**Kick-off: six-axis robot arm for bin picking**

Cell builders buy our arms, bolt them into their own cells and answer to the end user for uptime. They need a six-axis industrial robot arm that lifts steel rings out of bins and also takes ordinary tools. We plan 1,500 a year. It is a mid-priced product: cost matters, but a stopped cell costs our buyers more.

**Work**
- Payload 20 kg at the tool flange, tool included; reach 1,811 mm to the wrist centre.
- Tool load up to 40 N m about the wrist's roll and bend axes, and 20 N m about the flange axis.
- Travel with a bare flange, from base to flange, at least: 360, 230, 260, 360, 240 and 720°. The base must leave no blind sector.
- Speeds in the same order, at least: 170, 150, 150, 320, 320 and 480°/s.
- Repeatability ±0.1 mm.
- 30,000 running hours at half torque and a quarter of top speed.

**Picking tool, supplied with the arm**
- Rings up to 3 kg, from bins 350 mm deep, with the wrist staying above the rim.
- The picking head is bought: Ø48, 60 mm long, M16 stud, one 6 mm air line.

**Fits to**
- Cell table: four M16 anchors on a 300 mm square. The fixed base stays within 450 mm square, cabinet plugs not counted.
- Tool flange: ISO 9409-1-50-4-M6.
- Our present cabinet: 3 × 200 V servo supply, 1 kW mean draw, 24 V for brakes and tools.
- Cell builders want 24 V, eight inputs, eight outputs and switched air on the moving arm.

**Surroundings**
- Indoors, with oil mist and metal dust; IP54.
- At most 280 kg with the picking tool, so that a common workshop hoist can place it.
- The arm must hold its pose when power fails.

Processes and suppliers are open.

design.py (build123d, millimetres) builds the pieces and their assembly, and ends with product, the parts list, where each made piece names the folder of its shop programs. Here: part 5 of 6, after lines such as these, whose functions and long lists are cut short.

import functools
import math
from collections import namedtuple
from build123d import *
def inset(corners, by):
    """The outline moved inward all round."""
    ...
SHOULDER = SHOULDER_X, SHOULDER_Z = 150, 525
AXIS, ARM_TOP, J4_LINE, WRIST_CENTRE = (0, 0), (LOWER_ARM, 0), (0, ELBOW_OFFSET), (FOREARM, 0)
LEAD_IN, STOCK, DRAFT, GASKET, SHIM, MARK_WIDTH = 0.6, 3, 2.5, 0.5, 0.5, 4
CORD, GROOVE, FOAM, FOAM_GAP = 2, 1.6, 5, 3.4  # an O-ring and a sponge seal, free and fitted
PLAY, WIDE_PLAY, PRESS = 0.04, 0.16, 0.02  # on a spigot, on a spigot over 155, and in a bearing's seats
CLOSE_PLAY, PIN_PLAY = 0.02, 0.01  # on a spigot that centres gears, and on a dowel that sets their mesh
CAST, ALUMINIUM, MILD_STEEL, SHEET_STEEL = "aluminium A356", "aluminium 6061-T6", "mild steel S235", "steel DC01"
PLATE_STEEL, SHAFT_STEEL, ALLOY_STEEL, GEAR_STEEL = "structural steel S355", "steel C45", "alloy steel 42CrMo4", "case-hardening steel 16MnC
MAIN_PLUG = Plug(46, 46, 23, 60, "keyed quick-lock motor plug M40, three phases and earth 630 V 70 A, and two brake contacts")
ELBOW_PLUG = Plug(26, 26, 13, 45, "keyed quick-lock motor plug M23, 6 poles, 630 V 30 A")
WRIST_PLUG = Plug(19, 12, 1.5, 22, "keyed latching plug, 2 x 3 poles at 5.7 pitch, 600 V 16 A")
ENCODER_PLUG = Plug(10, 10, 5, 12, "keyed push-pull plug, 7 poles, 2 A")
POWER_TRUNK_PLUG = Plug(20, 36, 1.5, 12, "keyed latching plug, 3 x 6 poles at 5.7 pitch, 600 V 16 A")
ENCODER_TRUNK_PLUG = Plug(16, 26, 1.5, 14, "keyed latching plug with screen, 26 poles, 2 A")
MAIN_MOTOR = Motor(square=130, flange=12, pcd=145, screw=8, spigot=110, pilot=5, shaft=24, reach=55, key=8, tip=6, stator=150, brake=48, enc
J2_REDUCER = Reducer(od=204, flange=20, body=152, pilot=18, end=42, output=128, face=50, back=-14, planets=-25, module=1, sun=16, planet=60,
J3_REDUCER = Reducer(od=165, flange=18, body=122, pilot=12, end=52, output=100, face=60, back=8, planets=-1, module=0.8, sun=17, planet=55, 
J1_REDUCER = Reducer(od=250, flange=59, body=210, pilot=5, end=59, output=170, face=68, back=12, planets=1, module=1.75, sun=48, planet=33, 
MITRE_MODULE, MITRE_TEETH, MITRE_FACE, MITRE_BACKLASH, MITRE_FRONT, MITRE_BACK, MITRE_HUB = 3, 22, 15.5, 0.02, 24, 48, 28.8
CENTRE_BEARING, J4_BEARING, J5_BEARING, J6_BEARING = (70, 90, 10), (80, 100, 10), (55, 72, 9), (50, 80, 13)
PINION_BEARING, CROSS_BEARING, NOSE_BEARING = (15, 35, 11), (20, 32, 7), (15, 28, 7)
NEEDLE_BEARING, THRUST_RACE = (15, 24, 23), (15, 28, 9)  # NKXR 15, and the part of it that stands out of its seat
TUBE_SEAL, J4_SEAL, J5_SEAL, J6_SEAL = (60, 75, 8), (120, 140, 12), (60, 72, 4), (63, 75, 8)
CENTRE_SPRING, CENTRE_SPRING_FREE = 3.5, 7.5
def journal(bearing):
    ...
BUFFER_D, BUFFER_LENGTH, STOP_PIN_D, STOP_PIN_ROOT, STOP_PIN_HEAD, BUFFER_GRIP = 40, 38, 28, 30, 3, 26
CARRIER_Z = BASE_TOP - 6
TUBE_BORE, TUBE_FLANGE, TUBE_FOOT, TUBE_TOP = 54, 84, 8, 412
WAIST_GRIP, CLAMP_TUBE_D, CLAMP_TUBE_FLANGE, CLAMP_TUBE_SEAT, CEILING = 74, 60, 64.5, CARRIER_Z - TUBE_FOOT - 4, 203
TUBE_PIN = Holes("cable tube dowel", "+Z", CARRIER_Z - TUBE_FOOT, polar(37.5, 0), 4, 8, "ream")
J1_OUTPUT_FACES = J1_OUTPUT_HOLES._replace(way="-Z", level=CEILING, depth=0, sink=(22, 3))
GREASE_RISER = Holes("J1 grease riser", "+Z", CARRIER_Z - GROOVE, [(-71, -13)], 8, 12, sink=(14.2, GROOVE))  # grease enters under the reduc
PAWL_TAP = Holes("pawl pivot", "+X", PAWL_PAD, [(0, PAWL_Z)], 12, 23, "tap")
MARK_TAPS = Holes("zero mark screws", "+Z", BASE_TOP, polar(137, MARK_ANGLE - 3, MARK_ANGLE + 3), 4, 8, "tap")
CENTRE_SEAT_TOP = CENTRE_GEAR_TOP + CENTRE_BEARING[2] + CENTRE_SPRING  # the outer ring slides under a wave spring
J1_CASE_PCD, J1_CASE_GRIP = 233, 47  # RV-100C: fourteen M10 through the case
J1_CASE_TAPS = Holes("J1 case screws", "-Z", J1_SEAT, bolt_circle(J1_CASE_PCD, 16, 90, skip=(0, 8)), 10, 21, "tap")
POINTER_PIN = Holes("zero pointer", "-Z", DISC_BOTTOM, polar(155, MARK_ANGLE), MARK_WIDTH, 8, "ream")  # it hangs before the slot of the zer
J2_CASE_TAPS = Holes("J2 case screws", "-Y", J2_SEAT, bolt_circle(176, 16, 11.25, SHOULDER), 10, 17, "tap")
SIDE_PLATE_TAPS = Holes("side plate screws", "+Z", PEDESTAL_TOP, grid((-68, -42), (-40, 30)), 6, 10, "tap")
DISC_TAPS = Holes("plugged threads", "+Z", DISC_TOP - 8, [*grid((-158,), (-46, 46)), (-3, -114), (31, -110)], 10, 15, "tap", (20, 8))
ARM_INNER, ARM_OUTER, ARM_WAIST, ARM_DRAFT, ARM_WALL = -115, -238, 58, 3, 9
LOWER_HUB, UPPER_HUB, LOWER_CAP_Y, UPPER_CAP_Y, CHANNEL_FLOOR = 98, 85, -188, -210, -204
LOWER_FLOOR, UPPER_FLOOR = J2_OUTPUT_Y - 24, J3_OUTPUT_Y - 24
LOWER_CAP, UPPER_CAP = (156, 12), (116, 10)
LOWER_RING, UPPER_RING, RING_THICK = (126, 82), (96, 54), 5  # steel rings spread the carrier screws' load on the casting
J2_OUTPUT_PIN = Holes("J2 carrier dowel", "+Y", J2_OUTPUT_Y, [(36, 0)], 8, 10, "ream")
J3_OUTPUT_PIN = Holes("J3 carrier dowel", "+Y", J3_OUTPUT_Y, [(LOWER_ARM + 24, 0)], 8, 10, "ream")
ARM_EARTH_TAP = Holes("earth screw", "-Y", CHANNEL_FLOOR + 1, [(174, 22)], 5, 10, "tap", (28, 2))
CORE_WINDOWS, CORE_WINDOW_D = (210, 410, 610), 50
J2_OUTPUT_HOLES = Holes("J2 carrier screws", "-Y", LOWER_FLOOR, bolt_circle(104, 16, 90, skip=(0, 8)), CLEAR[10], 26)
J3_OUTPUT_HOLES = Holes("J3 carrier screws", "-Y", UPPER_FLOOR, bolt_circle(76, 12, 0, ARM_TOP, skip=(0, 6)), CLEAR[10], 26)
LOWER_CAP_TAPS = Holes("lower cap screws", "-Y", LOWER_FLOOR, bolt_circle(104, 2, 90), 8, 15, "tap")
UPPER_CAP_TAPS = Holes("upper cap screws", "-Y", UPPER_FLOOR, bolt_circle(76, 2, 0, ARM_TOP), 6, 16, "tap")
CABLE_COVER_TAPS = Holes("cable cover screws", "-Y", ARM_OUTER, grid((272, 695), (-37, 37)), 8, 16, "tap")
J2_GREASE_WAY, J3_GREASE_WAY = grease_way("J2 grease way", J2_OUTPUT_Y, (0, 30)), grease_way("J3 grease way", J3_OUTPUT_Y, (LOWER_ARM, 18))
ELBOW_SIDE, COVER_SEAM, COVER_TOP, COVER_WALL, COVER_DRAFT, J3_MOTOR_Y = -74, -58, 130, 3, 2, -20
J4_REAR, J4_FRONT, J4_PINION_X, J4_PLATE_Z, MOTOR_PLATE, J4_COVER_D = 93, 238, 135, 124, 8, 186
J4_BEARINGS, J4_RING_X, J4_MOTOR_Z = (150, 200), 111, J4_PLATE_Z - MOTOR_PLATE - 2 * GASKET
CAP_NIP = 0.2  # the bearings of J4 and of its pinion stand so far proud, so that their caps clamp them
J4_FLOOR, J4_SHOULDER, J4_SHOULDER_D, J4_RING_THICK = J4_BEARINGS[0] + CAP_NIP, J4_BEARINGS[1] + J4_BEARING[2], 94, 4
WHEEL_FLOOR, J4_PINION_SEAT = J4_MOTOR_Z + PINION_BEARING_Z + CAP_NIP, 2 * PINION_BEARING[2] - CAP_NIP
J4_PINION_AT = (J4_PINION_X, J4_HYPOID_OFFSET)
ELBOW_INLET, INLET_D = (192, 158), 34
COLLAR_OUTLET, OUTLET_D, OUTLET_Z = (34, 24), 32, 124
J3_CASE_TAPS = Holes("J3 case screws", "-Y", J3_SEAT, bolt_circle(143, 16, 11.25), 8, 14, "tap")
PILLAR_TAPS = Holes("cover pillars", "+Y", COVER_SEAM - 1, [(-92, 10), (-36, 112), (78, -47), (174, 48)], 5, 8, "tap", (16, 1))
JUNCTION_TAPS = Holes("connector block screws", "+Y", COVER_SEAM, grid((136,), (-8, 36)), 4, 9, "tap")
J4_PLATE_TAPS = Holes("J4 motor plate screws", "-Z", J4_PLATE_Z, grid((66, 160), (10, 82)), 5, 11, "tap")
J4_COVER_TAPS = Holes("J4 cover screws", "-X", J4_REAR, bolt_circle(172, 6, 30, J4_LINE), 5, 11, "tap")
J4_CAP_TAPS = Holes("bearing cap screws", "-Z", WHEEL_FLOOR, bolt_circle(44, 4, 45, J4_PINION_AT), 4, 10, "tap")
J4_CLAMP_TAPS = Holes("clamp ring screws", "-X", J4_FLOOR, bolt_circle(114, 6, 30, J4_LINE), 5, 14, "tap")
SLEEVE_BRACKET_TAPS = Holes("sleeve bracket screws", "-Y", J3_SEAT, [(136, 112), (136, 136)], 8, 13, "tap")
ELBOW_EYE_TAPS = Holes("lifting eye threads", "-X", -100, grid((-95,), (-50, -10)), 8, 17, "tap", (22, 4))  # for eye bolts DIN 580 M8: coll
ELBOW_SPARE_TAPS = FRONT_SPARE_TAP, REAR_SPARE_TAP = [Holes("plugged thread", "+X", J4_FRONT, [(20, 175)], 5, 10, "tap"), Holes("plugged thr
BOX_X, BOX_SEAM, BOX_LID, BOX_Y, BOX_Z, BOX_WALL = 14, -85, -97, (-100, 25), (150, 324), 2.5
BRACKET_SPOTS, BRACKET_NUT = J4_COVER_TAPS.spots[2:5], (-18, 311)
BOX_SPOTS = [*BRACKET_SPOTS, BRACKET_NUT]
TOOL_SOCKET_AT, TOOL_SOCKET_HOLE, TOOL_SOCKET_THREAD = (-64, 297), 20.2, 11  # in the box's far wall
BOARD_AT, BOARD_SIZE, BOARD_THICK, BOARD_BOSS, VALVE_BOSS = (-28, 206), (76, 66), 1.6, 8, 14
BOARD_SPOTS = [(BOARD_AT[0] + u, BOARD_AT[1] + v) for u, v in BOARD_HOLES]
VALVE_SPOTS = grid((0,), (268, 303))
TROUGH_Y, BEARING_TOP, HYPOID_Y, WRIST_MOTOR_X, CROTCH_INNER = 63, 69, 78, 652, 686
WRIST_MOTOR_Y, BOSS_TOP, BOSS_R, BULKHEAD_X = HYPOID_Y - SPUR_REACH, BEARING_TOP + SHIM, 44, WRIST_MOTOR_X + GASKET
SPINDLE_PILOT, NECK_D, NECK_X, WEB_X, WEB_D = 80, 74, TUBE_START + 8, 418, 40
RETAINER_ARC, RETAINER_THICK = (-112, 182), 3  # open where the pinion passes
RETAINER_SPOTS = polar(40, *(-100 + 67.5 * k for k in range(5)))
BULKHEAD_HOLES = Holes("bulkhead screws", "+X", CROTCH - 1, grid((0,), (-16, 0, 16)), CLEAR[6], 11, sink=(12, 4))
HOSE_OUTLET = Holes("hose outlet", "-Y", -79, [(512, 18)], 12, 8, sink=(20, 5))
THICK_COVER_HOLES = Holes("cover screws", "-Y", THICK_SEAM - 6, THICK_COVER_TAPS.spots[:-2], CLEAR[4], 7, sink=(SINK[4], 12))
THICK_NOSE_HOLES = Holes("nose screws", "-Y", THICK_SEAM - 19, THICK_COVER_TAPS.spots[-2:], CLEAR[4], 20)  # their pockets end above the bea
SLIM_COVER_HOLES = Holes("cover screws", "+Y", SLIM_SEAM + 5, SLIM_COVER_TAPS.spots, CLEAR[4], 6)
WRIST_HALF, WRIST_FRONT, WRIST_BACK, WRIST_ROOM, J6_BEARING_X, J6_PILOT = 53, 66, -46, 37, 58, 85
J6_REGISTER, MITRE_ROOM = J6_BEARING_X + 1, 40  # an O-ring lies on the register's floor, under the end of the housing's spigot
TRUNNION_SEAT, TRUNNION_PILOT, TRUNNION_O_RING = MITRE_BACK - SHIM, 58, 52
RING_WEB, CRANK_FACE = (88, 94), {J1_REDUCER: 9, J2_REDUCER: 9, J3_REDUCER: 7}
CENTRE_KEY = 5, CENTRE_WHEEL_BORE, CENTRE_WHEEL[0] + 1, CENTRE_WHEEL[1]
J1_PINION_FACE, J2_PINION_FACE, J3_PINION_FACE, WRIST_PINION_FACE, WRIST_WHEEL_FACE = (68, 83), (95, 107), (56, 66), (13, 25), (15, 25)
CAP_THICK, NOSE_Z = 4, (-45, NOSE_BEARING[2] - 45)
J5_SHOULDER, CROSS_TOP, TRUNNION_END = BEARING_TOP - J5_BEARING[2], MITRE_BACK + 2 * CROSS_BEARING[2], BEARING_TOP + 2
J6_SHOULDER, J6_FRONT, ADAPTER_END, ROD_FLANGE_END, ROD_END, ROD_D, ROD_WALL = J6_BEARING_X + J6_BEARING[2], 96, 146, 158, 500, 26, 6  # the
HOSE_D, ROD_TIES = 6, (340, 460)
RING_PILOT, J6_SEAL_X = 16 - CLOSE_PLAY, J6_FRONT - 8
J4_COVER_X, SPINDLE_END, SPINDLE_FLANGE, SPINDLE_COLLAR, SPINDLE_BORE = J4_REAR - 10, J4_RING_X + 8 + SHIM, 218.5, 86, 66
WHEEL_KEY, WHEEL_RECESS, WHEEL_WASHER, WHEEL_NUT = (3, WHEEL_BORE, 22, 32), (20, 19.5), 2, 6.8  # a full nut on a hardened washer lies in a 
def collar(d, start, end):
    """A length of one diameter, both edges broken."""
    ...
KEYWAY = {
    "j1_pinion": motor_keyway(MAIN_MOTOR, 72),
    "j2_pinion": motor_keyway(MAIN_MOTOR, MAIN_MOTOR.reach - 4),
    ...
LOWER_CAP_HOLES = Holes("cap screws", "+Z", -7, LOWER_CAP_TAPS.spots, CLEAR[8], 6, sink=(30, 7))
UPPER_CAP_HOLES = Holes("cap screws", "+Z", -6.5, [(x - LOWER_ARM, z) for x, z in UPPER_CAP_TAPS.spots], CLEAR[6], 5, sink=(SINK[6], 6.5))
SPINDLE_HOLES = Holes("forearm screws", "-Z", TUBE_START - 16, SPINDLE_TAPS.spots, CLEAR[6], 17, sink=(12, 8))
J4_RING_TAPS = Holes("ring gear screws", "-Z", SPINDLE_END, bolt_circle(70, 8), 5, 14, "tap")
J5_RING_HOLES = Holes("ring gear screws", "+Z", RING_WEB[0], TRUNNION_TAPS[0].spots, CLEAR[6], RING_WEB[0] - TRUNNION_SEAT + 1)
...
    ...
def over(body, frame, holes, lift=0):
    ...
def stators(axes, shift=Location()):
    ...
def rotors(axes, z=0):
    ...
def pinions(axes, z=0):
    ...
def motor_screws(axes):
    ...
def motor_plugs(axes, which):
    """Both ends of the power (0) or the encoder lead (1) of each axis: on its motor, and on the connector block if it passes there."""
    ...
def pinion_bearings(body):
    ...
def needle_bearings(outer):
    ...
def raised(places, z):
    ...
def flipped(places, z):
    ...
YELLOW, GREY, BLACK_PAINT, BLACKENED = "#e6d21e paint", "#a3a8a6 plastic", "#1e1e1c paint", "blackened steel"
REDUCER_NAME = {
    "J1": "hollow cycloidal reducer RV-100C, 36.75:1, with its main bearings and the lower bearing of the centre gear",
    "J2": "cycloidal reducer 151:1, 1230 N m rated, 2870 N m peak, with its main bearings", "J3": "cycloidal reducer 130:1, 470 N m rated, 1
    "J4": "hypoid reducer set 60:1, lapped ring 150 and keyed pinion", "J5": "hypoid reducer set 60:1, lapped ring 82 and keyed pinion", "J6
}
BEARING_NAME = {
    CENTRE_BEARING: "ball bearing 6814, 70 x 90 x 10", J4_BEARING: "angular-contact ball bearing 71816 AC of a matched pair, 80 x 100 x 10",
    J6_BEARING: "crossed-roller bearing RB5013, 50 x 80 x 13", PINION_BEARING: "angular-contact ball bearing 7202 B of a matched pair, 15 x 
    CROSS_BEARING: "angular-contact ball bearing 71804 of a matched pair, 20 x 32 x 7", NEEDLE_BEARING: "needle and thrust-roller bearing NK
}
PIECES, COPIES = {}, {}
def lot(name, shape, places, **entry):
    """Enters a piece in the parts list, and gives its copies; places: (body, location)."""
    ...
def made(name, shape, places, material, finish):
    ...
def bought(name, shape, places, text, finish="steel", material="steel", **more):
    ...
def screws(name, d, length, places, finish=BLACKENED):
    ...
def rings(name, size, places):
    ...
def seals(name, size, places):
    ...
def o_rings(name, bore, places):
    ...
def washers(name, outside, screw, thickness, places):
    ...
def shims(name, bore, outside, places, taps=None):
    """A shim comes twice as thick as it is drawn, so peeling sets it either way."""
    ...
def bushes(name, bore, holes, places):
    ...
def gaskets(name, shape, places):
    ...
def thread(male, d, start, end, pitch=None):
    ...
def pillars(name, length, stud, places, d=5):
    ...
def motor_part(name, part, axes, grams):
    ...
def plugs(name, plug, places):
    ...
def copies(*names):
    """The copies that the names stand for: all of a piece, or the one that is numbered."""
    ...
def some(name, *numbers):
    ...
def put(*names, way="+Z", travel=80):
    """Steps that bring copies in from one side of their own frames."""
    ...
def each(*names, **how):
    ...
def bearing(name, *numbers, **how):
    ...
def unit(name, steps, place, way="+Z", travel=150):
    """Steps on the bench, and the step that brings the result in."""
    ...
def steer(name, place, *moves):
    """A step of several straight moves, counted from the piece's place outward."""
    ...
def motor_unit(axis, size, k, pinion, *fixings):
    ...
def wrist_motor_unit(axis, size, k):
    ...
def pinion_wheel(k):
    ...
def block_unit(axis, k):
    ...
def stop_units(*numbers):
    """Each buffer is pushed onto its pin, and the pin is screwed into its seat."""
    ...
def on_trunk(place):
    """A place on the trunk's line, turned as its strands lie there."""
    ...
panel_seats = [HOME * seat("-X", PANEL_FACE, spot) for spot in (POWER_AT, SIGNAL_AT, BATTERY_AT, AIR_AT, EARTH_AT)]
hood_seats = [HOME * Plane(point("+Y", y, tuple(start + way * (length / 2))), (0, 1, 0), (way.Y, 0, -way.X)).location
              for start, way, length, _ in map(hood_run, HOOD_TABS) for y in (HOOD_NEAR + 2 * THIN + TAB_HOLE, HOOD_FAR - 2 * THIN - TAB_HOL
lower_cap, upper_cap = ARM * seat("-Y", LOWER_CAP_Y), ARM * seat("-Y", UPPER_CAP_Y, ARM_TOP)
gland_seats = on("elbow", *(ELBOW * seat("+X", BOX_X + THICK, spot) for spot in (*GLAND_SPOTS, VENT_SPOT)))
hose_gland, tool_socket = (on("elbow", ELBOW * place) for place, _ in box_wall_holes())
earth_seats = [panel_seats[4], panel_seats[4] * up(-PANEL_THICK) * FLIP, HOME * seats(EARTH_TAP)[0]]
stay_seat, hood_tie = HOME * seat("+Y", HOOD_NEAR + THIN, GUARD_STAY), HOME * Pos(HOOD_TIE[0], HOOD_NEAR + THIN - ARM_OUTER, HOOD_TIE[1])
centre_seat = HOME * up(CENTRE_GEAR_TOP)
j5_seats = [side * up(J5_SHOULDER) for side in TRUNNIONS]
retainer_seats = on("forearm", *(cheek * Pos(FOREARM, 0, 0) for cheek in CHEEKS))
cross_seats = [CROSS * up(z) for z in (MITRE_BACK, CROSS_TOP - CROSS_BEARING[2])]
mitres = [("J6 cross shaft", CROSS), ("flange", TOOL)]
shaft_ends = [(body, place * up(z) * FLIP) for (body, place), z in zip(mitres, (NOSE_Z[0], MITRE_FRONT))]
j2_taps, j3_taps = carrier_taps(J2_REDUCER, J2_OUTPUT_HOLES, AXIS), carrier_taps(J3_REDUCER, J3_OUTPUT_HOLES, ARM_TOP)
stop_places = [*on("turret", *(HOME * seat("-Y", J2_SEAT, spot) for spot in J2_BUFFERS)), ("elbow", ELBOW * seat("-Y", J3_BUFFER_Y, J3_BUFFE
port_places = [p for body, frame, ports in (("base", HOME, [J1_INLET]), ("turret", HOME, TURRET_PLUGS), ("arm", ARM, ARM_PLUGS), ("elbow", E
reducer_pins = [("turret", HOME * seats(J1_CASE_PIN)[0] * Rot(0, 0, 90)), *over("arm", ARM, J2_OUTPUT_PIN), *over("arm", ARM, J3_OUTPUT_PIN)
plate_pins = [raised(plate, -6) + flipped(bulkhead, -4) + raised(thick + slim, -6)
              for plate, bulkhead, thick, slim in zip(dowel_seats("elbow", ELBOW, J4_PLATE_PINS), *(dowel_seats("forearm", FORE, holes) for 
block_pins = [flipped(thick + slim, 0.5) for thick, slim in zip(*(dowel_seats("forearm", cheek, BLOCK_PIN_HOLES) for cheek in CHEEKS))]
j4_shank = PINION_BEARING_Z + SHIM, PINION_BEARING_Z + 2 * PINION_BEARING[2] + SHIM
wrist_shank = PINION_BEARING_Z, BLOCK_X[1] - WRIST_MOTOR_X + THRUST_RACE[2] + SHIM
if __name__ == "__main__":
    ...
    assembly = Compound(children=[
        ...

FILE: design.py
        *lot("Encoder backup cell", round_part([(0, 0), *collar(14.3, 0, 49.1), (5.1, 49.1), (5.1, CELL_LENGTH), (0, CELL_LENGTH)]), on("base", *(panel_seats[2] * Pos(u, v, PLUG_FLANGE - CELL_LENGTH) for u, v in CELL_SPOTS)), bought="CELL AA"),  # Encoder backup cell
        *screws("Battery cap screw", 4, 12, over("base", HOME, PLUG_TAPS, PLUG_FLANGE + BATTERY_CAP)[8:]),  # Battery cap screw
        *bought("Earth terminal", make_ring_terminal(), on("base", *earth_seats) + over("arm", ARM, ARM_EARTH_TAP), "toothed ring terminal M5 for 2.5 mm2, right-angled", "zinc steel", "copper"),  # Earth terminal
        *screws("Earth screw", 5, 12, on("base", earth_seats[0] * up(TERMINAL_THICK)), "zinc steel"),  # Earth screw
        *lot("Earth nut", hexagon_part(8, 4.7, None, (5, 4.7)), on("base", earth_seats[1] * up(TERMINAL_THICK)), bought="ISO4032 M5"),  # Earth nut
        *screws("Base earth screw", 5, 10, on("base", earth_seats[2] * up(TERMINAL_THICK)), "zinc steel"),  # Base earth screw
        *bought("Air union", hexagon_part(17, 13, (14, 15), (6, 28)), on("base", panel_seats[3]), "push-in bulkhead union M14 x 1 for 6 mm hose", "zinc steel", "brass C360", threads=[thread(True, 14, 0, -15, 1)]),  # Air union
        *bought("Union nut", hexagon_part(17, 4, None, (14, 4)), on("base", panel_seats[3] * up(-PANEL_THICK) * FLIP), "bulkhead nut M14 x 1", "zinc steel", "brass C360", threads=[thread(False, 14, 0, 4, 1)]),  # Union nut
        *bought("Box vent", hexagon_part(15, 8, (12, 9)), gland_seats[2:], "splash-proof breather plug M12 x 1.5", "black plastic", "PA6", threads=[thread(True, 12, 0, -9, 1.5)]),  # Box vent
        *bought("Cable gland", hexagon_part(15, 14, (12, 9), (6, 23)), gland_seats[:2] + hose_gland, "cable gland M12 x 1.5 for 6 mm", "black plastic", "PA6", threads=[thread(True, 12, 0, -9, 1.5)]),  # Cable gland
        *bought("Gland nut", hexagon_part(15, 3, None, (12, 3)), flipped(raised(gland_seats, -THICK) + hose_gland, -BOX_WALL), "gland lock nut M12 x 1.5", "black plastic", "PA6", threads=[thread(False, 12, 0, 3, 1.5)]),  # Gland nut
        *bought("Tool socket", make_tool_socket(), tool_socket, "keyed panel socket M23, 19 poles, 100 V 8 A, IP67, with sealing ring, screw cap and a lead to a 20-pole IDC plug; thread M20 x 1", "zinc steel", "brass C360", grams=70, threads=[thread(True, 20, 0, -TOOL_SOCKET_THREAD, 1)]),  # Tool socket
        *bought("Tool socket nut", hexagon_part(24, 3, None, (20, 3)), flipped(tool_socket, -BOX_WALL), "panel nut M20 x 1", "zinc steel", "brass C360", threads=[thread(False, 20, 0, 3, 1)]),  # Tool socket nut
        *made("Zero mark plate", make_zero_mark_plate(), on("base", HOME), SHEET_STEEL, YELLOW),  # Zero mark plate
        *screws("Zero mark screw with thread lock", 4, 8, over("base", HOME, MARK_TAPS, THICK)),  # Zero mark screw with thread lock
        *lot("Tube dowel", dowel(4, 12), over("base", HOME, TUBE_PIN, -TUBE_PIN.depth), bought="ISO2338 4x12"),  # Tube dowel
        *made("Clamp tube", make_clamp_tube(), on("base", HOME), MILD_STEEL, BLACKENED),  # Clamp tube
        *made("Cable tube", make_cable_tube(), on("base", HOME), SHAFT_STEEL, BLACKENED),  # Cable tube
        *bushes("Waist bush", TUBE_BORE, [*((-u, -v, d) for u, v, d in TRUNK), *WAIST_CABLES], on("base", HOME * up(WAIST_GRIP))),  # Waist bush
        *o_rings("Cable tube O-ring", 74, on("base", HOME * up(CARRIER_Z + GROOVE / 2))),  # Cable tube O-ring
        *o_rings("Grease way O-ring", 10, raised(over("base", HOME, GREASE_RISER) + over("arm", ARM, J2_GREASE_WAY) + over("arm", ARM, J3_GREASE_WAY), GROOVE / 2)),  # Grease way O-ring
        *lot("Pawl washer", tube(30, 17, 0, 3), on("base", PAWL), bought="ISO7089 M16"),  # Pawl washer
        *made("Stop pawl", make_stop_pawl(), on("pawl", PAWL * up(4)), PLATE_STEEL, BLACK_PAINT),  # Stop pawl
        *bought("Pawl pivot", make_pawl_pivot(), on("base", PAWL), "shoulder screw ISO 7379, 16 x 25, M12", BLACKENED, threads=[thread(True, PAWL_TAP.d, 0, -18)]),  # Pawl pivot

        *bought("J1 reducer carrier", make_j1_reducer_carrier(), on("base", J1_AXIS), REDUCER_NAME["J1"], grams=11100, threads=threads(J1_CARRIER_TAPS)),  # J1 reducer carrier
        *bought("J1 reducer case", make_j1_reducer_case(), on("turret", J1_AXIS), REDUCER_NAME["J1"], BLACK_PAINT, grams=7700),  # J1 reducer case
        *bought("J1 reducer planet", reducer_crank(J1_REDUCER), CRANKS["J1"], REDUCER_NAME["J1"], grams=240),  # J1 reducer planet
        *screws("J1 carrier screw", 12, 50, over("base", HOME, J1_OUTPUT_FACES)),  # J1 carrier screw
        *o_rings("J1 case O-ring", 212, on("turret", J1_AXIS * up(GROOVE / 2))),  # J1 case O-ring
        *bought("J1 reducer bearing outer ring", bearing_ring(CENTRE_BEARING, True), on("base", J1_AXIS * up(J1_REDUCER.back)), REDUCER_NAME["J1"]),  # J1 reducer bearing outer ring
        *bought("J1 reducer bearing inner ring", bearing_ring(CENTRE_BEARING, False), on("J1 centre gear", J1_AXIS * up(J1_REDUCER.back)), REDUCER_NAME["J1"]),  # J1 reducer bearing inner ring
        *rings("Centre bearing outer ring", CENTRE_BEARING, on("turret", centre_seat)),  # Centre bearing outer ring
        *rings("Centre bearing inner ring", CENTRE_BEARING, on("J1 centre gear", centre_seat)),  # Centre bearing inner ring
        *bought("Centre wave spring", make_centre_spring(), on("turret", centre_seat * up(CENTRE_BEARING[2])), f"wave spring washer for a bore of 90, free height {CENTRE_SPRING_FREE}, 290 N at {CENTRE_SPRING}", material="spring steel", flexible=True),  # Centre wave spring
        *made("Centre gear", make_centre_gear(), on("J1 centre gear", HOME), GEAR_STEEL, "steel"),  # Centre gear
        *bought("Centre wheel key", parallel_key(*CENTRE_KEY), on("J1 centre gear", HOME), "parallel key DIN 6885 A 5 x 5 x 12"),  # Centre wheel key
        *made("Centre wheel", make_centre_wheel(), on("J1 centre gear", HOME), GEAR_STEEL, "steel"),  # Centre wheel
        *made("Turret", make_turret(), on("turret", HOME), "ductile iron", YELLOW),  # Turret
        *seals("Tube seal", TUBE_SEAL, [("turret", HOME * up(CENTRE_SEAT_TOP + TUBE_SEAL[2] + 1) * FLIP), ("elbow", J4_AXIS * up(J4_COVER_X + 3))]),  # Tube seal
        *screws("J1 case screw", 10, 65, over("turret", HOME, J1_CASE_TAPS, J1_CASE_GRIP)),  # J1 case screw
        *bought("Reducer dowel", diamond_pin(8, 20, PLAY), raised(reducer_pins, -10), "hardened and ground diamond dowel pin 8 x 20"),  # Reducer dowel
        *lot("Zero pointer", dowel(4, 24), over("turret", HOME, POINTER_PIN, -POINTER_PIN.depth), bought="ISO2338 4x24"),  # Zero pointer
        *screws("Disc plug screw", 10, 12, over("turret", HOME, DISC_TAPS)),  # Disc plug screw
        *bought("Port plug", make_port_plug(), port_places, "collared screw plug DIN 908 M10 x 1 with captive sealing ring", BLACKENED, threads=[thread(True, 10, 0, -8, 1)]),  # Port plug
        *made("Stop dog", make_stop_dog(), on("turret", HOME), MILD_STEEL, YELLOW),  # Stop dog
        *screws("Stop dog screw", 12, 30, over("turret", HOME, DOG_HOLES)),  # Stop dog screw
        *motor_part("Main motor stator", motor_stator, MAIN_AXES, 7600),  # Main motor stator
        *motor_part("Main motor rotor", motor_rotor, MAIN_AXES, 3200),  # Main motor rotor
        *motor_part("Main motor brake", motor_brake, MAIN_AXES, 2000),  # Main motor brake
        *motor_part("Main motor encoder", motor_encoder, MAIN_AXES, 300),  # Main motor encoder
        *plugs("Main motor plug", MAIN_PLUG, motor_plugs(MAIN_AXES, 0)),  # Main motor plug
        *o_rings("Main motor O-ring", MAIN_MOTOR.spigot + 6, stators(MAIN_AXES, up(-GROOVE / 2))),  # Main motor O-ring
        *screws("Main motor screw", 8, 25, motor_screws(MAIN_AXES)),  # Main motor screw
        *made("J1 pinion", make_j1_pinion(), rotors(["J1"]), GEAR_STEEL, "steel"),  # J1 pinion
        *washers("J1 pinion washer", 32, 6, 3, rotors(["J1"], KEYWAY["j1_pinion"][3])),  # J1 pinion washer
        *screws("J1 pinion screw with thread lock", 6, 35, rotors(["J1"], KEYWAY["j1_pinion"][3] + 3)),  # J1 pinion screw with thread lock
        *made("Near side plate", make_near_side_plate(), on("turret", HOME), SHEET_STEEL, YELLOW),  # Near side plate
        *made("Far side plate", make_far_side_plate(), on("turret", HOME), SHEET_STEEL, YELLOW),  # Far side plate
        *screws("Side plate screw with thread lock", 6, 10, over("turret", HOME, SIDE_PLATE_TAPS, THIN)),  # Side plate screw with thread lock
        *lot("Clinch nut", round_part([(CLINCH_HOLE, -0.9), (CLINCH_HOLE, 0), (7.9, 0), (7.9, 2), (4, 2), (4, -0.9)]), on("turret", *(p * up(-2 * THIN) * FLIP for p in (*hood_seats[::2], *hood_seats[1::2], stay_seat))), bought="CLINCH M4"),  # Clinch nut
        *bought("Window edging", window_grommet(NEAR_WINDOW, [inset(NEAR_WINDOW, 2)]), on("turret", HOME * SHEET["near_side_plate"][1].location), "rubber grommet strip for 2 mm sheet", "black rubber", "rubber NBR"),  # Window edging
        *bought("Motor cable grommet", window_grommet(FAR_WINDOW, FAR_CABLES), on("turret", HOME * SHEET["far_side_plate"][1].location), "split rubber grommet for four cables", "black rubber", "rubber NBR"),  # Motor cable grommet
        *made("Turret hood", make_turret_hood(), on("turret", HOME), SHEET_STEEL, YELLOW),  # Turret hood
        *lot("Hood screw", button_screw(8), on("turret", *hood_seats), bought="ISO7380 M4x8", finish="zinc steel"),  # Hood screw
        *made("Cable guard", make_cable_guard(), on("turret", HOME), SHEET_STEEL, YELLOW),  # Cable guard
        *screws("Cable guard screw", 5, 12, on("turret", *(HOME * seat("-Y", HOOD_NEAR - THIN, spot) for spot in GUARD_SPOTS))),  # Cable guard screw
        *lot("Cable guard nut", hexagon_part(8, 4.7, None, (5, 4.7)), on("turret", *(HOME * seat("+Y", HOOD_NEAR + THIN, spot) for spot in GUARD_SPOTS)), bought="ISO4032 M5"),  # Cable guard nut
        *screws("Guard stay screw with thread lock", 4, 8, on("turret", stay_seat)),  # Guard stay screw with thread lock
        *bought("J2 reducer case", reducer_case(J2_REDUCER, J2_CASE_TAPS, SHOULDER), on("turret", J2_AXIS), REDUCER_NAME["J2"], YELLOW, grams=4200),  # J2 reducer case
        *bought("J2 reducer carrier", reducer_carrier(J2_REDUCER, j2_taps, J2_OUTPUT_PIN.spots, J2_GREASE_WAY.spots), on("arm", J2_OUTPUT), REDUCER_NAME["J2"], grams=6600, threads=threads(j2_taps)),  # J2 reducer carrier
        *bought("J2 reducer planet", reducer_crank(J2_REDUCER), CRANKS["J2"], REDUCER_NAME["J2"], grams=250),  # J2 reducer planet
        *o_rings("J2 case O-ring", J2_REDUCER.body + 4, on("turret", J2_AXIS * up(GROOVE / 2))),  # J2 case O-ring
        *screws("J2 case screw", 10, 35, over("turret", HOME, J2_CASE_TAPS, J2_REDUCER.flange)),  # J2 case screw
        *made("J2 pinion", make_j2_pinion(), rotors(["J2"]), GEAR_STEEL, "steel"),  # J2 pinion
        *screws("J2 pinion screw with thread lock", 6, 70, rotors(["J2"], J2_PINION_FACE[1])),  # J2 pinion screw with thread lock
        *made("Stop pin", make_stop_pin(), stop_places, ALLOY_STEEL, BLACKENED),  # Stop pin
        *bought("Stop buffer", make_buffer(), stop_places, "rubber buffer sleeve 40 x 28 x 35, 90 Shore A", "black rubber", "rubber NBR"),  # Stop buffer
        *screws("Buffer screw", 10, 70, raised(stop_places, BUFFER_GRIP)),  # Buffer screw
        *made("Lower arm", make_lower_arm(), on("arm", ARM), CAST, YELLOW),  # Lower arm
        *made("Lower pressure ring", make_lower_pressure_ring(), on("arm", ARM * seat("-Y", LOWER_FLOOR)), PLATE_STEEL, BLACKENED),  # Lower pressure ring
        *made("Upper pressure ring", make_upper_pressure_ring(), on("arm", ARM * seat("-Y", UPPER_FLOOR, ARM_TOP)), PLATE_STEEL, BLACKENED),  # Upper pressure ring
        *screws("J2 carrier screw", 10, 45, over("arm", ARM, J2_OUTPUT_HOLES, RING_THICK)),  # J2 carrier screw
        *screws("J3 carrier screw", 10, 45, over("arm", ARM, J3_OUTPUT_HOLES, RING_THICK)),  # J3 carrier screw
        *bought("Core plug", make_core_plug(), on("arm", *(ARM * seat("+Y", ARM_INNER, (x, 0)) for x in CORE_WINDOWS)), "cup plug DIN 443, 50", "zinc steel"),  # Core plug
        *pillars("Lower cap pillar", LOWER_FLOOR - RING_THICK - LOWER_CAP_Y - LOWER_CAP[1], 16, over("arm", ARM, LOWER_CAP_TAPS, RING_THICK), LOWER_CAP_TAPS.d),  # Lower cap pillar
        *pillars("Upper cap pillar", UPPER_FLOOR - RING_THICK - UPPER_CAP_Y - UPPER_CAP[1], 16, over("arm", ARM, UPPER_CAP_TAPS, RING_THICK), UPPER_CAP_TAPS.d),  # Upper cap pillar
        *made("Lower hub cap", make_lower_hub_cap(), on("arm", lower_cap), ALUMINIUM, YELLOW),  # Lower hub cap
        *screws("Lower cap screw", 8, 16, over("arm", lower_cap, LOWER_CAP_HOLES)),  # Lower cap screw
        *made("Upper hub cap", make_upper_hub_cap(), on("arm", upper_cap), ALUMINIUM, YELLOW),  # Upper hub cap
        *screws("Upper cap screw", 6, 16, over("arm", upper_cap, UPPER_CAP_HOLES)),  # Upper cap screw
        *screws("Arm earth screw", 5, 8, over("arm", ARM, ARM_EARTH_TAP, TERMINAL_THICK), "zinc steel"),  # Arm earth screw
        *made("Arm cable cover", make_arm_cable_cover(), on("arm", ARM), SHEET_STEEL, YELLOW),  # Arm cable cover
        *bought("Cable cover washer", tube(16, 8.4, 0, 1.6), over("arm", ARM, CABLE_COVER_TAPS, THICK), "toothed contact washer M8, which bites through paint", BLACKENED),  # Cable cover washer
        *screws("Cable cover screw", 8, 16, over("arm", ARM, CABLE_COVER_TAPS, THICK + 1.6)),  # Cable cover screw
        *bought("Harness cushion", make_harness_cushion(), on("arm", *(ARM * Pos(x, 0, 0) for x in TIES)) + on("turret", hood_tie), "sponge rubber wrapping strip, 20 wide", "black rubber", "foam"),  # Harness cushion
        *bought("Hood cable tie", cable_tie(THIN), on("turret", hood_tie), "nylon cable tie 4.8 x 200", "#e8e4c8 plastic", "PA6", flexible=True),  # Hood cable tie
        *bought("Cable tie", cable_tie(THICK), on("arm", *(ARM * Pos(x, 0, 0) for x in TIES)), "nylon cable tie 4.8 x 200", "#e8e4c8 plastic", "PA6", flexible=True),  # Cable tie
        *bought("J3 reducer case", reducer_case(J3_REDUCER, J3_CASE_TAPS, AXIS), on("elbow", J3_AXIS), REDUCER_NAME["J3"], YELLOW, grams=2500),  # J3 reducer case
        *bought("J3 reducer carrier", reducer_carrier(J3_REDUCER, j3_taps, about(J3_OUTPUT_PIN, ARM_TOP), about(J3_GREASE_WAY, ARM_TOP)), on("arm", J3_OUTPUT), REDUCER_NAME["J3"], grams=3350, threads=threads(j3_taps)),  # J3 reducer carrier
        *bought("J3 reducer planet", reducer_crank(J3_REDUCER), CRANKS["J3"], REDUCER_NAME["J3"], grams=150),  # J3 reducer planet
        *o_rings("J3 case O-ring", J3_REDUCER.body + 4, on("elbow", J3_AXIS * up(GROOVE / 2))),  # J3 case O-ring
        *screws("J3 case screw", 8, 30, over("elbow", ELBOW, J3_CASE_TAPS, J3_REDUCER.flange)),  # J3 case screw
        *made("Elbow housing", make_elbow_housing(), on("elbow", ELBOW), CAST, YELLOW),  # Elbow housing
        *screws("Elbow eye plug screw", 8, 8, over("elbow", ELBOW, ELBOW_EYE_TAPS)),  # Elbow eye plug screw
        *screws("Elbow plug screw", 5, 8, [p for holes in ELBOW_SPARE_TAPS for p in over("elbow", ELBOW, holes)]),  # Elbow plug screw
        *bushes("Elbow bush", INLET_D, TRUNK[:-1], on("elbow", on_trunk(ELBOW * seat("+Y", ELBOW_SIDE + 1, ELBOW_INLET)))),  # Elbow bush
        *bushes("Collar bush", OUTLET_D, OUTLET_CABLES, on("elbow", ELBOW * seat("+Z", OUTLET_Z, COLLAR_OUTLET))),  # Collar bush
        *made("Sleeve bracket", make_sleeve_bracket(), on("elbow", ELBOW), SHEET_STEEL, YELLOW),  # Sleeve bracket
        *screws("Sleeve bracket screw with thread lock", 8, 14, over("elbow", ELBOW, SLEEVE_BRACKET_TAPS, THICK)),  # Sleeve bracket screw with thread lock
        *gaskets("Elbow motor gasket", make_elbow_motor_gasket(), on("elbow", ELBOW)),  # Elbow motor gasket
        *motor_part("Elbow motor stator", motor_stator, ["J3"], 3000),  # Elbow motor stator
        *motor_part("Elbow motor rotor", motor_rotor, ["J3"], 1300),  # Elbow motor rotor
        *motor_part("Elbow motor brake", motor_brake, ["J3"], 900),  # Elbow motor brake
        *motor_part("Elbow motor encoder", motor_encoder, ["J3"], 150),  # Elbow motor encoder
        *plugs("Elbow motor plug", ELBOW_PLUG, motor_plugs(["J3"], 0)),  # Elbow motor plug
        *screws("Elbow motor screw", 8, 25, motor_screws(["J3"])),  # Elbow motor screw
        *made("J3 pinion", make_j3_pinion(), rotors(["J3"]), GEAR_STEEL, "steel"),  # J3 pinion
        *screws("J3 pinion screw with thread lock", 5, 45, rotors(["J3"], J3_PINION_FACE[1])),  # J3 pinion screw with thread lock
        *bought("Connector block", make_connector_block(), on("elbow", ELBOW), "modular connector block with keyed sockets: 18 power poles 400 V 16 A, 26 signal poles", "grey plastic", "PA6", grams=140),  # Connector block
        *screws("Connector block screw", 4, 12, over("elbow", ELBOW, JUNCTION_TAPS, JUNCTION_FOOT)),  # Connector block screw
        *pillars("Cover pillar", COVER_TOP - COVER_WALL - PILLAR_TAPS.level, 7, over("elbow", ELBOW, PILLAR_TAPS)),  # Cover pillar
        *made("Motor cover", make_motor_cover(), on("elbow", ELBOW), "ABS V0", YELLOW.replace("paint", "plastic")),  # Motor cover
        *bought("Motor cover seal", make_cover_seal(), on("elbow", ELBOW), "self-adhesive closed-cell sponge strip 3 x 5", "black rubber", "foam"),  # Motor cover seal
        *screws("Motor cover screw", 5, 12, over("elbow", ELBOW, PILLAR_TAPS._replace(level=COVER_TOP))),  # Motor cover screw
        *motor_part("Wrist motor stator", motor_stator, ("J4", "J6"), 800),  # Wrist motor stator
        *motor_part("Wrist motor rotor", motor_rotor, ("J4", "J6"), 350),  # Wrist motor rotor
        *motor_part("Wrist motor brake", motor_brake, ("J4", "J6"), 450),  # Wrist motor brake
        *motor_part("Wrist motor encoder", motor_encoder, ("J4", "J6"), 60),  # Wrist motor encoder
        *motor_part("J5 motor stator", motor_stator, ["J5"], 1100),  # J5 motor stator
        *motor_part("J5 motor rotor", motor_rotor, ["J5"], 480),  # J5 motor rotor
        *motor_part("J5 motor brake", motor_brake, ["J5"], 450),  # J5 motor brake
        *motor_part("J5 motor encoder", motor_encoder, ["J5"], 60),  # J5 motor encoder
        *plugs("Wrist motor plug", WRIST_PLUG, motor_plugs(WRIST_AXES, 0)),  # Wrist motor plug
        *plugs("Encoder plug", ENCODER_PLUG, motor_plugs(MOTOR, 1)),  # Encoder plug
        *plugs("Power trunk plug", POWER_TRUNK_PLUG, on("elbow", ELBOW * BLOCK_SOCKETS["trunk", 0])),  # Power trunk plug
        *plugs("Encoder trunk plug", ENCODER_TRUNK_PLUG, on("elbow", ELBOW * BLOCK_SOCKETS["trunk", 1])),  # Encoder trunk plug
        *screws("Wrist motor screw with thread sealant", 5, 14, motor_screws(WRIST_AXES)),  # Wrist motor screw with thread sealant
        *made("Wrist motor pinion", make_wrist_motor_pinion(), rotors(WRIST_AXES), GEAR_STEEL, "steel"),  # Wrist motor pinion
        *washers("Wrist pinion washer", 16, 4, 1.5, rotors(WRIST_AXES, WRIST_PINION_FACE[1])),  # Wrist pinion washer
        *screws("Wrist pinion screw with thread lock", 4, 12, rotors(WRIST_AXES, WRIST_PINION_FACE[1] + 1.5)),  # Wrist pinion screw with thread lock
        *made("Wrist spur wheel", make_wrist_spur_wheel(), pinions(WRIST_AXES), GEAR_STEEL, "steel"),  # Wrist spur wheel
        *bought("Wheel key", parallel_key(*WHEEL_KEY), pinions(WRIST_AXES), "parallel key DIN 6885 A 3 x 3 x 10"),  # Wheel key
        *bought("Pinion washer", tube(18, 8.4, 0, WHEEL_WASHER), pinions(WRIST_AXES, WHEEL_RECESS[1] - WHEEL_WASHER), "hardened washer 8.4 x 18 x 2"),  # Pinion washer
        *lot("Pinion nut with thread lock", hexagon_part(13, WHEEL_NUT, None, (8, WHEEL_NUT)), pinions(WRIST_AXES, WHEEL_RECESS[1] - WHEEL_WASHER - WHEEL_NUT), bought="ISO4032 M8"),  # Pinion nut with thread lock
        *rings("Pinion bearing outer ring", PINION_BEARING, pinion_bearings("elbow")),  # Pinion bearing outer ring
        *rings("Pinion bearing inner ring", PINION_BEARING, pinion_bearings("J4 pinion")),  # Pinion bearing inner ring
        *bought("Needle bearing outer ring", needle_bearing(True), needle_bearings(True), BEARING_NAME[NEEDLE_BEARING]),  # Needle bearing outer ring
        *bought("Needle bearing inner ring", needle_bearing(False), needle_bearings(False), BEARING_NAME[NEEDLE_BEARING]),  # Needle bearing inner ring
        *made("J4 bearing cap", make_j4_bearing_cap(), on("elbow", ELBOW * seat("-Z", WHEEL_FLOOR - CAP_NIP, J4_PINION_AT)), SHAFT_STEEL, "steel"),  # J4 bearing cap
        *screws("Bearing cap screw with thread lock", 4, 12, over("elbow", ELBOW, J4_CAP_TAPS, CAP_NIP + CAP_THICK)),  # Bearing cap screw with thread lock
        *shims("Pinion shim", PINION_BEARING[0], 22, pinions(["J4"], j4_shank[1] - SHIM) + raised(needle_bearings(False), -SHIM)),  # Pinion shim
        *bought("J4 hypoid pinion", hypoid_pinion(*j4_shank, 19, 69, 93), pinions(["J4"]), REDUCER_NAME["J4"], threads=[thread(True, 8, WHEEL_RECESS[1] + 1, 9)]),  # J4 hypoid pinion
        *bought("J5 hypoid pinion", hypoid_pinion(*wrist_shank, 13, 146, 163), pinions(["J5"]), REDUCER_NAME["J5"], threads=[thread(True, 8, WHEEL_RECESS[1] + 1, 9)]),  # J5 hypoid pinion
        *bought("J6 hypoid pinion", hypoid_pinion(*wrist_shank, 13, 146, 163), pinions(["J6"]), REDUCER_NAME["J6"], threads=[thread(True, 8, WHEEL_RECESS[1] + 1, 9)]),  # J6 hypoid pinion

        *bought("J4 hypoid ring", make_j4_ring_gear(), on("forearm", SPINDLE), REDUCER_NAME["J4"]),  # J4 hypoid ring
        *bought("J5 hypoid ring", wrist_ring_gear(J5_RING_HOLES), on("wrist", J5_SIDE), REDUCER_NAME["J5"]),  # J5 hypoid ring
        *bought("J6 hypoid ring", wrist_ring_gear(J6_RING_TAPS), on("J6 cross shaft", CROSS), REDUCER_NAME["J6"]),  # J6 hypoid ring
        *made("J4 motor plate", make_j4_motor_plate(), on("elbow", ELBOW), ALUMINIUM, "aluminium"),  # J4 motor plate
        *gaskets("J4 plate gasket", make_j4_plate_gasket(), on("elbow", ELBOW)),  # J4 plate gasket
        *gaskets("Wrist motor gasket", make_wrist_motor_gasket(), stators(WRIST_AXES)),  # Wrist motor gasket
        *screws("J4 plate screw", 5, 16, over("elbow", ELBOW, J4_PLATE_TAPS, MOTOR_PLATE + GASKET)),  # J4 plate screw
        *lot("Plate dowel", dowel(4, 12), plate_pins[0], bought="ISO2338 4x12"),  # Plate dowel
        *bought("Plate diamond pin", diamond_pin(4, 12, PIN_PLAY), plate_pins[1], "hardened and ground diamond dowel pin 4 x 12"),  # Plate diamond pin
        *rings("J4 bearing outer ring", J4_BEARING, on("elbow", *(J4_AXIS * up(x) for x in J4_BEARINGS))),  # J4 bearing outer ring
        *rings("J4 bearing inner ring", J4_BEARING, on("forearm", *(J4_AXIS * up(x) for x in J4_BEARINGS))),  # J4 bearing inner ring
        *made("J4 outer spacer", make_j4_outer_spacer(), on("elbow", J4_AXIS), SHAFT_STEEL, "steel"),  # J4 outer spacer
        *made("J4 inner spacer", make_j4_inner_spacer(), on("forearm", SPINDLE), SHAFT_STEEL, "steel"),  # J4 inner spacer
        *made("J4 clamp ring", make_j4_clamp_ring(), on("elbow", J4_AXIS * up(J4_BEARINGS[0] - J4_RING_THICK)), PLATE_STEEL, BLACKENED),  # J4 clamp ring
        *screws("J4 clamp screw with thread lock", 5, 16, over("elbow", ELBOW, J4_CLAMP_TAPS, CAP_NIP + J4_RING_THICK)),  # J4 clamp screw with thread lock
        *seals("J4 seal", J4_SEAL, on("elbow", J4_AXIS * up(J4_FRONT - 2) * FLIP)),  # J4 seal
        *made("J4 spindle", make_j4_spindle(), on("forearm", SPINDLE), ALLOY_STEEL, BLACKENED),  # J4 spindle
        *bought("Spindle wear sleeve", tube(TUBE_SEAL[0] + 0.5, TUBE_SEAL[0] - 0.06, 0, 20), on("forearm", J4_AXIS * up(J4_COVER_X - 1)), "thin-walled wear sleeve for a lip seal on a shaft of 60, 20 wide, hard-coated and free of lead", "steel", "stainless 304"),  # Spindle wear sleeve
        *made("J4 liner", make_j4_liner(), on("forearm", SPINDLE), "acetal (POM)", "white plastic"),  # J4 liner
        *made("J4 preload sleeve", make_j4_preload_sleeve(), on("forearm", SPINDLE), SHAFT_STEEL, "steel"),  # J4 preload sleeve
        *shims("J4 shim", J4_BEARING[0], SPINDLE_COLLAR + 1, on("forearm", SPINDLE * up(J4_BEARINGS[0] - SHIM))),  # J4 shim
        *shims("J4 ring shim", TUBE_SEAL[0], J4_BEARING[0] - 1, on("forearm", SPINDLE * up(SPINDLE_END - SHIM)), J4_RING_TAPS),  # J4 ring shim
        *bushes("Neck bush", WEB_D, [(*AXIS, HOSE_D), *NECK_CABLES], on("forearm", SPINDLE * up(WEB_X))),  # Neck bush
        *screws("J4 ring screw", 5, 20, over("forearm", SPINDLE, J4_RING_TAPS, SPINDLE_END - J4_RING_X)),  # J4 ring screw
        *bought("Spindle screw seal", tube(11, 6, 0, 1), over("forearm", SPINDLE, SPINDLE_HOLES), "self-centring bonded sealing washer M6, 11 x 1, with NBR lip", "zinc steel"),  # Spindle screw seal
        *screws("Spindle screw", 6, 30, over("forearm", SPINDLE, SPINDLE_HOLES, 1)),  # Spindle screw
        *gaskets("J4 cover gasket", make_j4_cover_gasket(), on("elbow", ELBOW)),  # J4 cover gasket
        *made("J4 cover", make_j4_cover(), on("elbow", J4_AXIS), ALUMINIUM, YELLOW),  # J4 cover
        *screws("J4 cover screw", 5, 20, on("elbow", *(ELBOW * seat("-X", J4_COVER_X, s) for s in J4_COVER_TAPS.spots if s not in BRACKET_SPOTS))),  # J4 cover screw
        *pillars("Bracket pillar", J4_COVER_X - BOX_X - THICK, 20, on("elbow", *(ELBOW * seat("-X", J4_COVER_X, s) for s in BRACKET_SPOTS))),  # Bracket pillar
        *made("Box bracket", make_box_bracket(), on("elbow", ELBOW), SHEET_STEEL, YELLOW),  # Box bracket
        *made("Valve box", make_valve_box(), on("elbow", ELBOW), "ABS V0", GREY),  # Valve box
        *pillars("Lid pillar", BOX_X - BOX_LID - 2 * BOX_WALL, 14, on("elbow", *(ELBOW * seat("-X", BOX_X - BOX_WALL, s) for s in BOX_SPOTS))),  # Lid pillar
        *lot("Lid pillar nut", hexagon_part(8, 4.7, None, (5, 4.7)), on("elbow", ELBOW * seat("+X", BOX_X + THICK, BRACKET_NUT)), bought="ISO4032 M5"),  # Lid pillar nut
        *made("Terminal board", make_terminal_board(), on("elbow", ELBOW * seat("-X", BOARD_X, BOARD_AT)), "FR4", "green plastic"),  # Terminal board
        *bought("Solenoid valve", make_valve(), on("elbow", ELBOW), "3/2 solenoid valve 24 V 1 W with push-in ports for 6 mm hose", "aluminium", "aluminium", grams=85),  # Solenoid valve
        *lot("Box tapping screw", socketed([(0, -9.5), (0.6, -9.5), (2.9, -7.2), (2.9, 0), (5.5, 0), (5.5, 2.4, 1), (0, 2.4)], 2, 2.4, 1.2), on("elbow", *(ELBOW * seat("-X", x, s) for x, spots in ((BOARD_X - BOARD_THICK, BOARD_SPOTS), (VALVE_X - 3, VALVE_SPOTS)) for s in spots)), bought="TAPPING 2.9x9.5"),  # Box tapping screw
        *made("Lid gasket", make_lid_gasket(), on("elbow", ELBOW), "foam", "grey rubber"),  # Lid gasket
        *made("Box lid", make_box_lid(), on("elbow", ELBOW), "ABS V0", GREY),  # Box lid
        *screws("Box lid screw", 5, 12, on("elbow", *(ELBOW * seat("-X", BOX_LID, s) for s in BOX_SPOTS)), "zinc steel"),  # Box lid screw
        *made("Forearm", make_forearm(), on("forearm", FORE), CAST, YELLOW),  # Forearm
        *made("Motor bulkhead", make_motor_bulkhead(), on("forearm", FORE), ALUMINIUM, "aluminium"),  # Motor bulkhead
        *bought("Wrist sealant", make_wrist_sealant(), on("forearm", FORE), "liquid gasket for gear oil, RTV silicone, cured in place", "grey rubber", "silicone"),  # Wrist sealant
        *screws("Bulkhead screw with thread sealant", 6, 20, over("forearm", FORE, BULKHEAD_HOLES)),  # Bulkhead screw with thread sealant
        *made("Pinion block", make_pinion_block(), on("forearm", *CHEEKS), SHAFT_STEEL, "steel"),  # Pinion block
        *screws("Pinion block screw with thread lock", 8, 25, [p for cheek in CHEEKS for p in over("forearm", cheek, BLOCK_HOLES)]),  # Pinion block screw with thread lock
        *lot("Block dowel", dowel(8, 24), block_pins[0], bought="ISO2338 8x24"),  # Block dowel
        *bought("Block diamond pin", diamond_pin(8, 24, PIN_PLAY), block_pins[1], "hardened and ground diamond dowel pin 8 x 24"),  # Block diamond pin
        *seals("J5 seal", J5_SEAL, on("forearm", *(place * up(-J5_SEAL[2] - 0.3) for place in j5_seats))),  # J5 seal
        *rings("J5 bearing outer ring", J5_BEARING, on("forearm", *j5_seats)),  # J5 bearing outer ring
        *rings("J5 bearing inner ring", J5_BEARING, on("wrist", *j5_seats)),  # J5 bearing inner ring
        *shims("J5 shim", 66, J5_BEARING[1] - 0.2, on("forearm", *(side * up(BEARING_TOP) for side in TRUNNIONS))),  # J5 shim
        *made("J5 retainer", make_j5_retainer(), retainer_seats, PLATE_STEEL, BLACKENED),  # J5 retainer
        *screws("Retainer screw with thread lock", 4, 10, [(body, place * seat("+Y", BOSS_TOP + RETAINER_THICK, spot)) for body, place in retainer_seats for spot in RETAINER_SPOTS]),  # Retainer screw with thread lock
        *made("Thick cheek cover", make_thick_cheek_cover(), on("forearm", FORE), CAST, YELLOW),  # Thick cheek cover
        *made("Slim cheek cover", make_slim_cheek_cover(), on("forearm", FORE), CAST, YELLOW),  # Slim cheek cover
        *screws("Cheek cover screw", 4, 12, [*over("forearm", FORE, THICK_COVER_HOLES), *over("forearm", FORE, SLIM_COVER_HOLES)]),  # Cheek cover screw
        *screws("Cheek nose screw", 4, 25, over("forearm", FORE, THICK_NOSE_HOLES)),  # Cheek nose screw
        *bought("Hose grommet", round_part([(12, -4), (12, 0), (17, 0), (17, 2, 1), (6, 2), (6, -4)]), over("forearm", FORE, HOSE_OUTLET), "rubber grommet 6 x 12", "black rubber", "rubber NBR"),  # Hose grommet
        *made("Wrist body", make_wrist_body(), on("wrist", WRIST), CAST, YELLOW),  # Wrist body
        *o_rings("Trunnion O-ring", TRUNNION_O_RING, on("wrist", *(side * up(TRUNNION_SEAT - GROOVE / 2) for side in TRUNNIONS))),  # Trunnion O-ring
        *made("J5 trunnion", make_j5_trunnion(), on("wrist", J5_SIDE), SHAFT_STEEL, "steel"),  # J5 trunnion
        *screws("J5 ring screw", 6, 60, over("wrist", J5_SIDE, J5_RING_HOLES._replace(level=RING_WEB[1]))),  # J5 ring screw
        *made("J6 trunnion", make_j6_trunnion(), on("wrist", J6_SIDE), SHAFT_STEEL, "steel"),  # J6 trunnion
        *screws("J6 trunnion screw", 5, 25, over("wrist", J6_SIDE, J6_TRUNNION_HOLES)),  # J6 trunnion screw
        *rings("Cross bearing outer ring", CROSS_BEARING, on("wrist", *cross_seats)),  # Cross bearing outer ring
        *rings("Cross bearing inner ring", CROSS_BEARING, on("J6 cross shaft", *cross_seats)),  # Cross bearing inner ring
        *shims("Cross bearing shim", 28, CROSS_BEARING[1] - 0.2, on("wrist", CROSS * up(TRUNNION_SEAT), CROSS * up(CROSS_TOP))),  # Cross bearing shim
        *made("J6 cross shaft", make_j6_cross_shaft(), on("J6 cross shaft", CROSS), ALLOY_STEEL, "steel"),  # J6 cross shaft
        *shims("J6 ring shim", 16, 44, on("J6 cross shaft", CROSS * up(RING_WEB[0] - SHIM)), J6_RING_TAPS),  # J6 ring shim
        *screws("J6 ring screw", 6, 16, over("J6 cross shaft", CROSS, J6_RING_TAPS._replace(level=RING_WEB[1]))),  # J6 ring screw
        *bought("Mitre gear", make_mitre_gear(), mitres, "hardened and ground mitre bevel gear of a lapped pair, module 3, 22 teeth, bore splined 0.7 x 26"),  # Mitre gear
        *shims("Mitre shim", CROSS_BEARING[0], 28, raised(mitres[1:], MITRE_BACK)),  # Mitre shim
        *made("Mitre sleeve", make_mitre_sleeve(), mitres[:1], SHAFT_STEEL, "steel"),  # Mitre sleeve
        *rings("Nose bearing outer ring", NOSE_BEARING, on("wrist", CROSS * up(NOSE_Z[0]))),  # Nose bearing outer ring
        *rings("Nose bearing inner ring", NOSE_BEARING, on("J6 cross shaft", CROSS * up(NOSE_Z[0]))),  # Nose bearing inner ring
        *washers("Nose washer", 20, 6, 2.5, shaft_ends[:1]),  # Nose washer
        *washers("Mitre washer", 25, 6, 2.5, shaft_ends[1:]),  # Mitre washer
        *screws("Mitre screw with thread lock", 6, 16, [(body, place * up(2.5)) for body, place in shaft_ends]),  # Mitre screw with thread lock
        *o_rings("J6 housing O-ring", J6_BEARING[1], on("wrist", TOOL * up(J6_REGISTER + GROOVE / 2))),  # J6 housing O-ring
        *made("J6 housing", make_j6_housing(), on("wrist", TOOL), SHAFT_STEEL, BLACKENED),  # J6 housing
        *screws("J6 housing screw", 5, 30, over("wrist", TOOL, J6_HOUSING_HOLES)),  # J6 housing screw
        *seals("J6 seal", J6_SEAL, on("wrist", TOOL * up(J6_SEAL_X) * FLIP)),  # J6 seal
        *rings("J6 bearing outer ring", J6_BEARING, on("wrist", TOOL * up(J6_BEARING_X))),  # J6 bearing outer ring
        *rings("J6 bearing inner ring", J6_BEARING, on("flange", TOOL * up(J6_BEARING_X))),  # J6 bearing inner ring
        *shims("J6 bearing shim", 2 * WRIST_ROOM, J6_BEARING[1], on("wrist", TOOL * up(J6_BEARING_X - SHIM))),  # J6 bearing shim
        *made("J6 clamp disc", make_j6_clamp_disc(), on("flange", TOOL), SHAFT_STEEL, "steel"),  # J6 clamp disc
        *made("Tool flange", make_tool_flange(), on("flange", TOOL), ALLOY_STEEL, BLACKENED),  # Tool flange
        *lot("Tool dowel", dowel(6, 12), over("flange", TOOL, TOOL_PIN, -6), bought="ISO2338 6x12"),  # Tool dowel
        *made("Tool adapter", make_tool_adapter(), on("flange", TOOL), ALUMINIUM, BLACK_PAINT),  # Tool adapter
        *screws("Tool adapter screw", 6, 30, over("flange", TOOL, ADAPTER_HOLES)),  # Tool adapter screw
        *screws("Adapter plug screw", 5, 8, over("flange", TOOL, ADAPTER_SIDE_TAP), "zinc steel"),  # Adapter plug screw
        *made("Rod flange", make_rod_flange(), on("flange", TOOL), MILD_STEEL, "#6e695c paint"),  # Rod flange
        *made("Tool rod", make_tool_rod(), on("flange", TOOL), MILD_STEEL, "#6e695c paint"),  # Tool rod
        *screws("Rod flange screw", 5, 20, over("flange", TOOL, ROD_TAPS, ROD_FLANGE_END - ADAPTER_END)),  # Rod flange screw
        *bought("Hose tie", make_hose_tie(), on("flange", *(TOOL * up(z) for z in ROD_TIES)), "nylon cable tie 4.8 x 200", "black plastic", "PA6", flexible=True),  # Hose tie
        *bought("Magnet picker", round_part([(0, -14), (16, -14, 1), (16, 0), (ROD_D, 0), (ROD_D, 14), *collar(48, 14, 60), (0, 60)]), on("flange", TOOL * up(ROD_END)), "air-switched magnet picker 48, stud M16", "aluminium", "aluminium", grams=330, threads=[thread(True, 16, 0, -14)]),  # Magnet picker
    ])

    bodies = {"base": []}
    for copy, body, _ in copies(*COPIES):
        bodies.setdefault(body, []).append(copy)

    base_steps = [
        *each("Base", "Tube dowel", "Port plug-1"), *unit("clamp tube", [*put("Clamp tube"), *put("Waist bush", way="-Z")], HOME, travel=200), *each("Cable tube", "Cable tube O-ring", "Grease way O-ring-1", travel=200),
        *each("Zero mark plate", "Zero mark screw with thread lock"), *stop_units(4, 5), *each("Pawl washer", "Stop pawl", "Pawl pivot"),
    ]
    centre_steps = [*put("Centre gear"), *put("Centre wheel key", way="+X"), *put("Centre wheel"), *bearing("Centre bearing", 1)]
    j1_reducer_steps = [
        *put(*(f"J1 reducer {part}" for part in ("carrier", "case", "planet", "bearing outer ring", "bearing inner ring"))), *unit("centre gear", centre_steps, HOME), *put("J1 case O-ring", way="-Z"),
    ]
    turret_steps = [
        *each("Turret", "Tube seal-1"), *put("Centre wave spring", way="-Z"), *each("Reducer dowel-1", "Zero pointer"),
        *unit("J1 reducer", j1_reducer_steps, HOME, "-Z"), *put("J1 case screw"), *put("Stop dog", way="-Z"), *put("Stop dog screw"),
    ]
    j4_pinion_steps = [*put("J4 hypoid pinion"), *put("Pinion shim-1", way="-Z"), *bearing("Pinion bearing", 2, 1, way="-Z"), *put("Wheel key-1", way="+X")]
    elbow_steps = [
        *put("Elbow housing"), *put("J3 case O-ring"), *put("J3 reducer case", "J3 reducer carrier", "J3 reducer planet"), *put("J3 case screw"),
        *bearing("J4 bearing", 2, way="-Z", travel=140), *each("J4 outer spacer", "J4 inner spacer", way="-Z", travel=140), *bearing("J4 bearing", 1, way="-Z"),
        *put("J4 clamp ring", way="-Z"), *put("J4 clamp screw with thread lock"), *put("J4 seal", way="-Z"),
        *unit("J4 pinion", j4_pinion_steps, PINION["J4"], "-Z"), *each("J4 bearing cap", "Bearing cap screw with thread lock"), *pinion_wheel(1),
        *each("Plate dowel-1", "Plate diamond pin-1"), *each("J4 plate gasket", "J4 motor plate", way="-Z"), *put("J4 plate screw"), *put("Elbow motor gasket", way="+Y"), *put("Collar bush", way="-Z", travel=30),
        *put("Connector block", way="+Y"), *put("Connector block screw", travel=100), *wrist_motor_unit("J4", "Wrist", 1), *put(*some("Wrist motor screw with thread sealant", 1, 2, 3, 4)),
        *motor_unit("J3", "Elbow", 1, "J3 pinion", "J3 pinion screw with thread lock"), *each("Elbow motor screw", "Elbow motor plug", "Wrist motor plug-1", *some("Encoder plug", 3, 4), travel=40),
        *each("Wrist motor plug-4", *some("Encoder plug", 7, 8), travel=20), *put("Sleeve bracket", way="-Y"), *stop_units(3),
        *each("Sleeve bracket screw with thread lock", "Elbow eye plug screw", "Elbow plug screw", *some("Port plug", 6, 7, 8)), *put("Elbow bush", way="-Z"),
    ]
    bulkhead_steps = [
        *put("Motor bulkhead"), *wrist_motor_unit("J5", "J5", 1), *wrist_motor_unit("J6", "Wrist", 2),
        *put(*some("Wrist motor screw with thread sealant", *range(5, 13))), *put(*some("Wrist motor plug", 2, 3), *some("Encoder plug", 5, 6)),
    ]
    wrist_steps = [*put("Wrist body"), steer("Mitre gear-1", WRIST, (0, -30, 0), (120, 0, 0)), *put("Trunnion O-ring")]
    # the inner shim sets the mounting distance of the cross shaft's mitre gear; the outer one is then peeled to nip the outer rings by 0.02
    cross_steps = [*each("J6 trunnion", "Cross bearing shim-2", way="-Z"), *bearing("Cross bearing", 2, 1, way="-Z"), *put("Cross bearing shim-1", way="-Z")]
    flange_steps = [
        *put("J6 housing"), *put("J6 seal"), *bearing("J6 bearing", 1, way="-Z"), *unit("tool flange", each("Tool flange", "Tool dowel"), TOOL, travel=100),
        *each("J6 clamp disc", "Mitre shim", "Mitre gear-2", way="-Z"), *each("Mitre washer", "Mitre screw with thread lock-2"),
    ]
    forearm_steps = [
        *put("Forearm"), steer("Neck bush-1", FORE, (40, 0, 0), (0, -120, 0)), *unit("wrist motors", bulkhead_steps, FORE, "-Y", 200), *each("Plate dowel-2", "Plate diamond pin-2", way="-Z"), *put("Bulkhead screw with thread sealant"),
        *unit("wrist body", wrist_steps, WRIST, "+X", 140), *unit("cross bearings", cross_steps, CROSS), *put("J6 trunnion screw"), *put("J6 cross shaft", travel=140),
        *put("Mitre sleeve", way="-Z", travel=120), *bearing("Nose bearing", 1, way="-Z"), *each("Nose washer", "Mitre screw with thread lock-1"),
        *put("J5 trunnion"), *put("J5 seal"), *bearing("J5 bearing", 1, 2), *put("J5 shim"), *put("J5 retainer", way="+Y"), *put("Retainer screw with thread lock"),
        *each("J6 bearing shim", "J6 housing O-ring"), *unit("flange", flange_steps, TOOL), *put("J6 housing screw"),
        *block_unit("J5", 1), *block_unit("J6", 2), *each("Block dowel", "Block diamond pin", way="-Z"), *each("Pinion block screw with thread lock", "J5 hypoid ring", "J5 ring screw", "J6 ring shim", "J6 hypoid ring", "J6 ring screw"),
        *each(*some("Plate dowel", 3, 4), *some("Plate diamond pin", 3, 4)), {"put": ["Wrist sealant-1"], "in_place": "poured"},
        *put("Thick cheek cover", way="-Y"), *put("Slim cheek cover", way="+Y"), *each("Cheek cover screw", "Cheek nose screw", "Hose grommet", *some("Port plug", 9, 10)),
        *each("J4 liner", "J4 spindle", way="-Z", travel=180), *each("Spindle screw seal", "Spindle screw"),
    ]

    trunnion_fits = (journal(J5_BEARING), J5_SHOULDER + 2, "js6"), (TRUNNION_PILOT - CLOSE_PLAY, TRUNNION_SEAT + 3, "js6")

    product = {
        "name": "six-axis industrial robot arm",
        "yearly": 1500,
        "pieces": PIECES,
        "bodies": bodies,
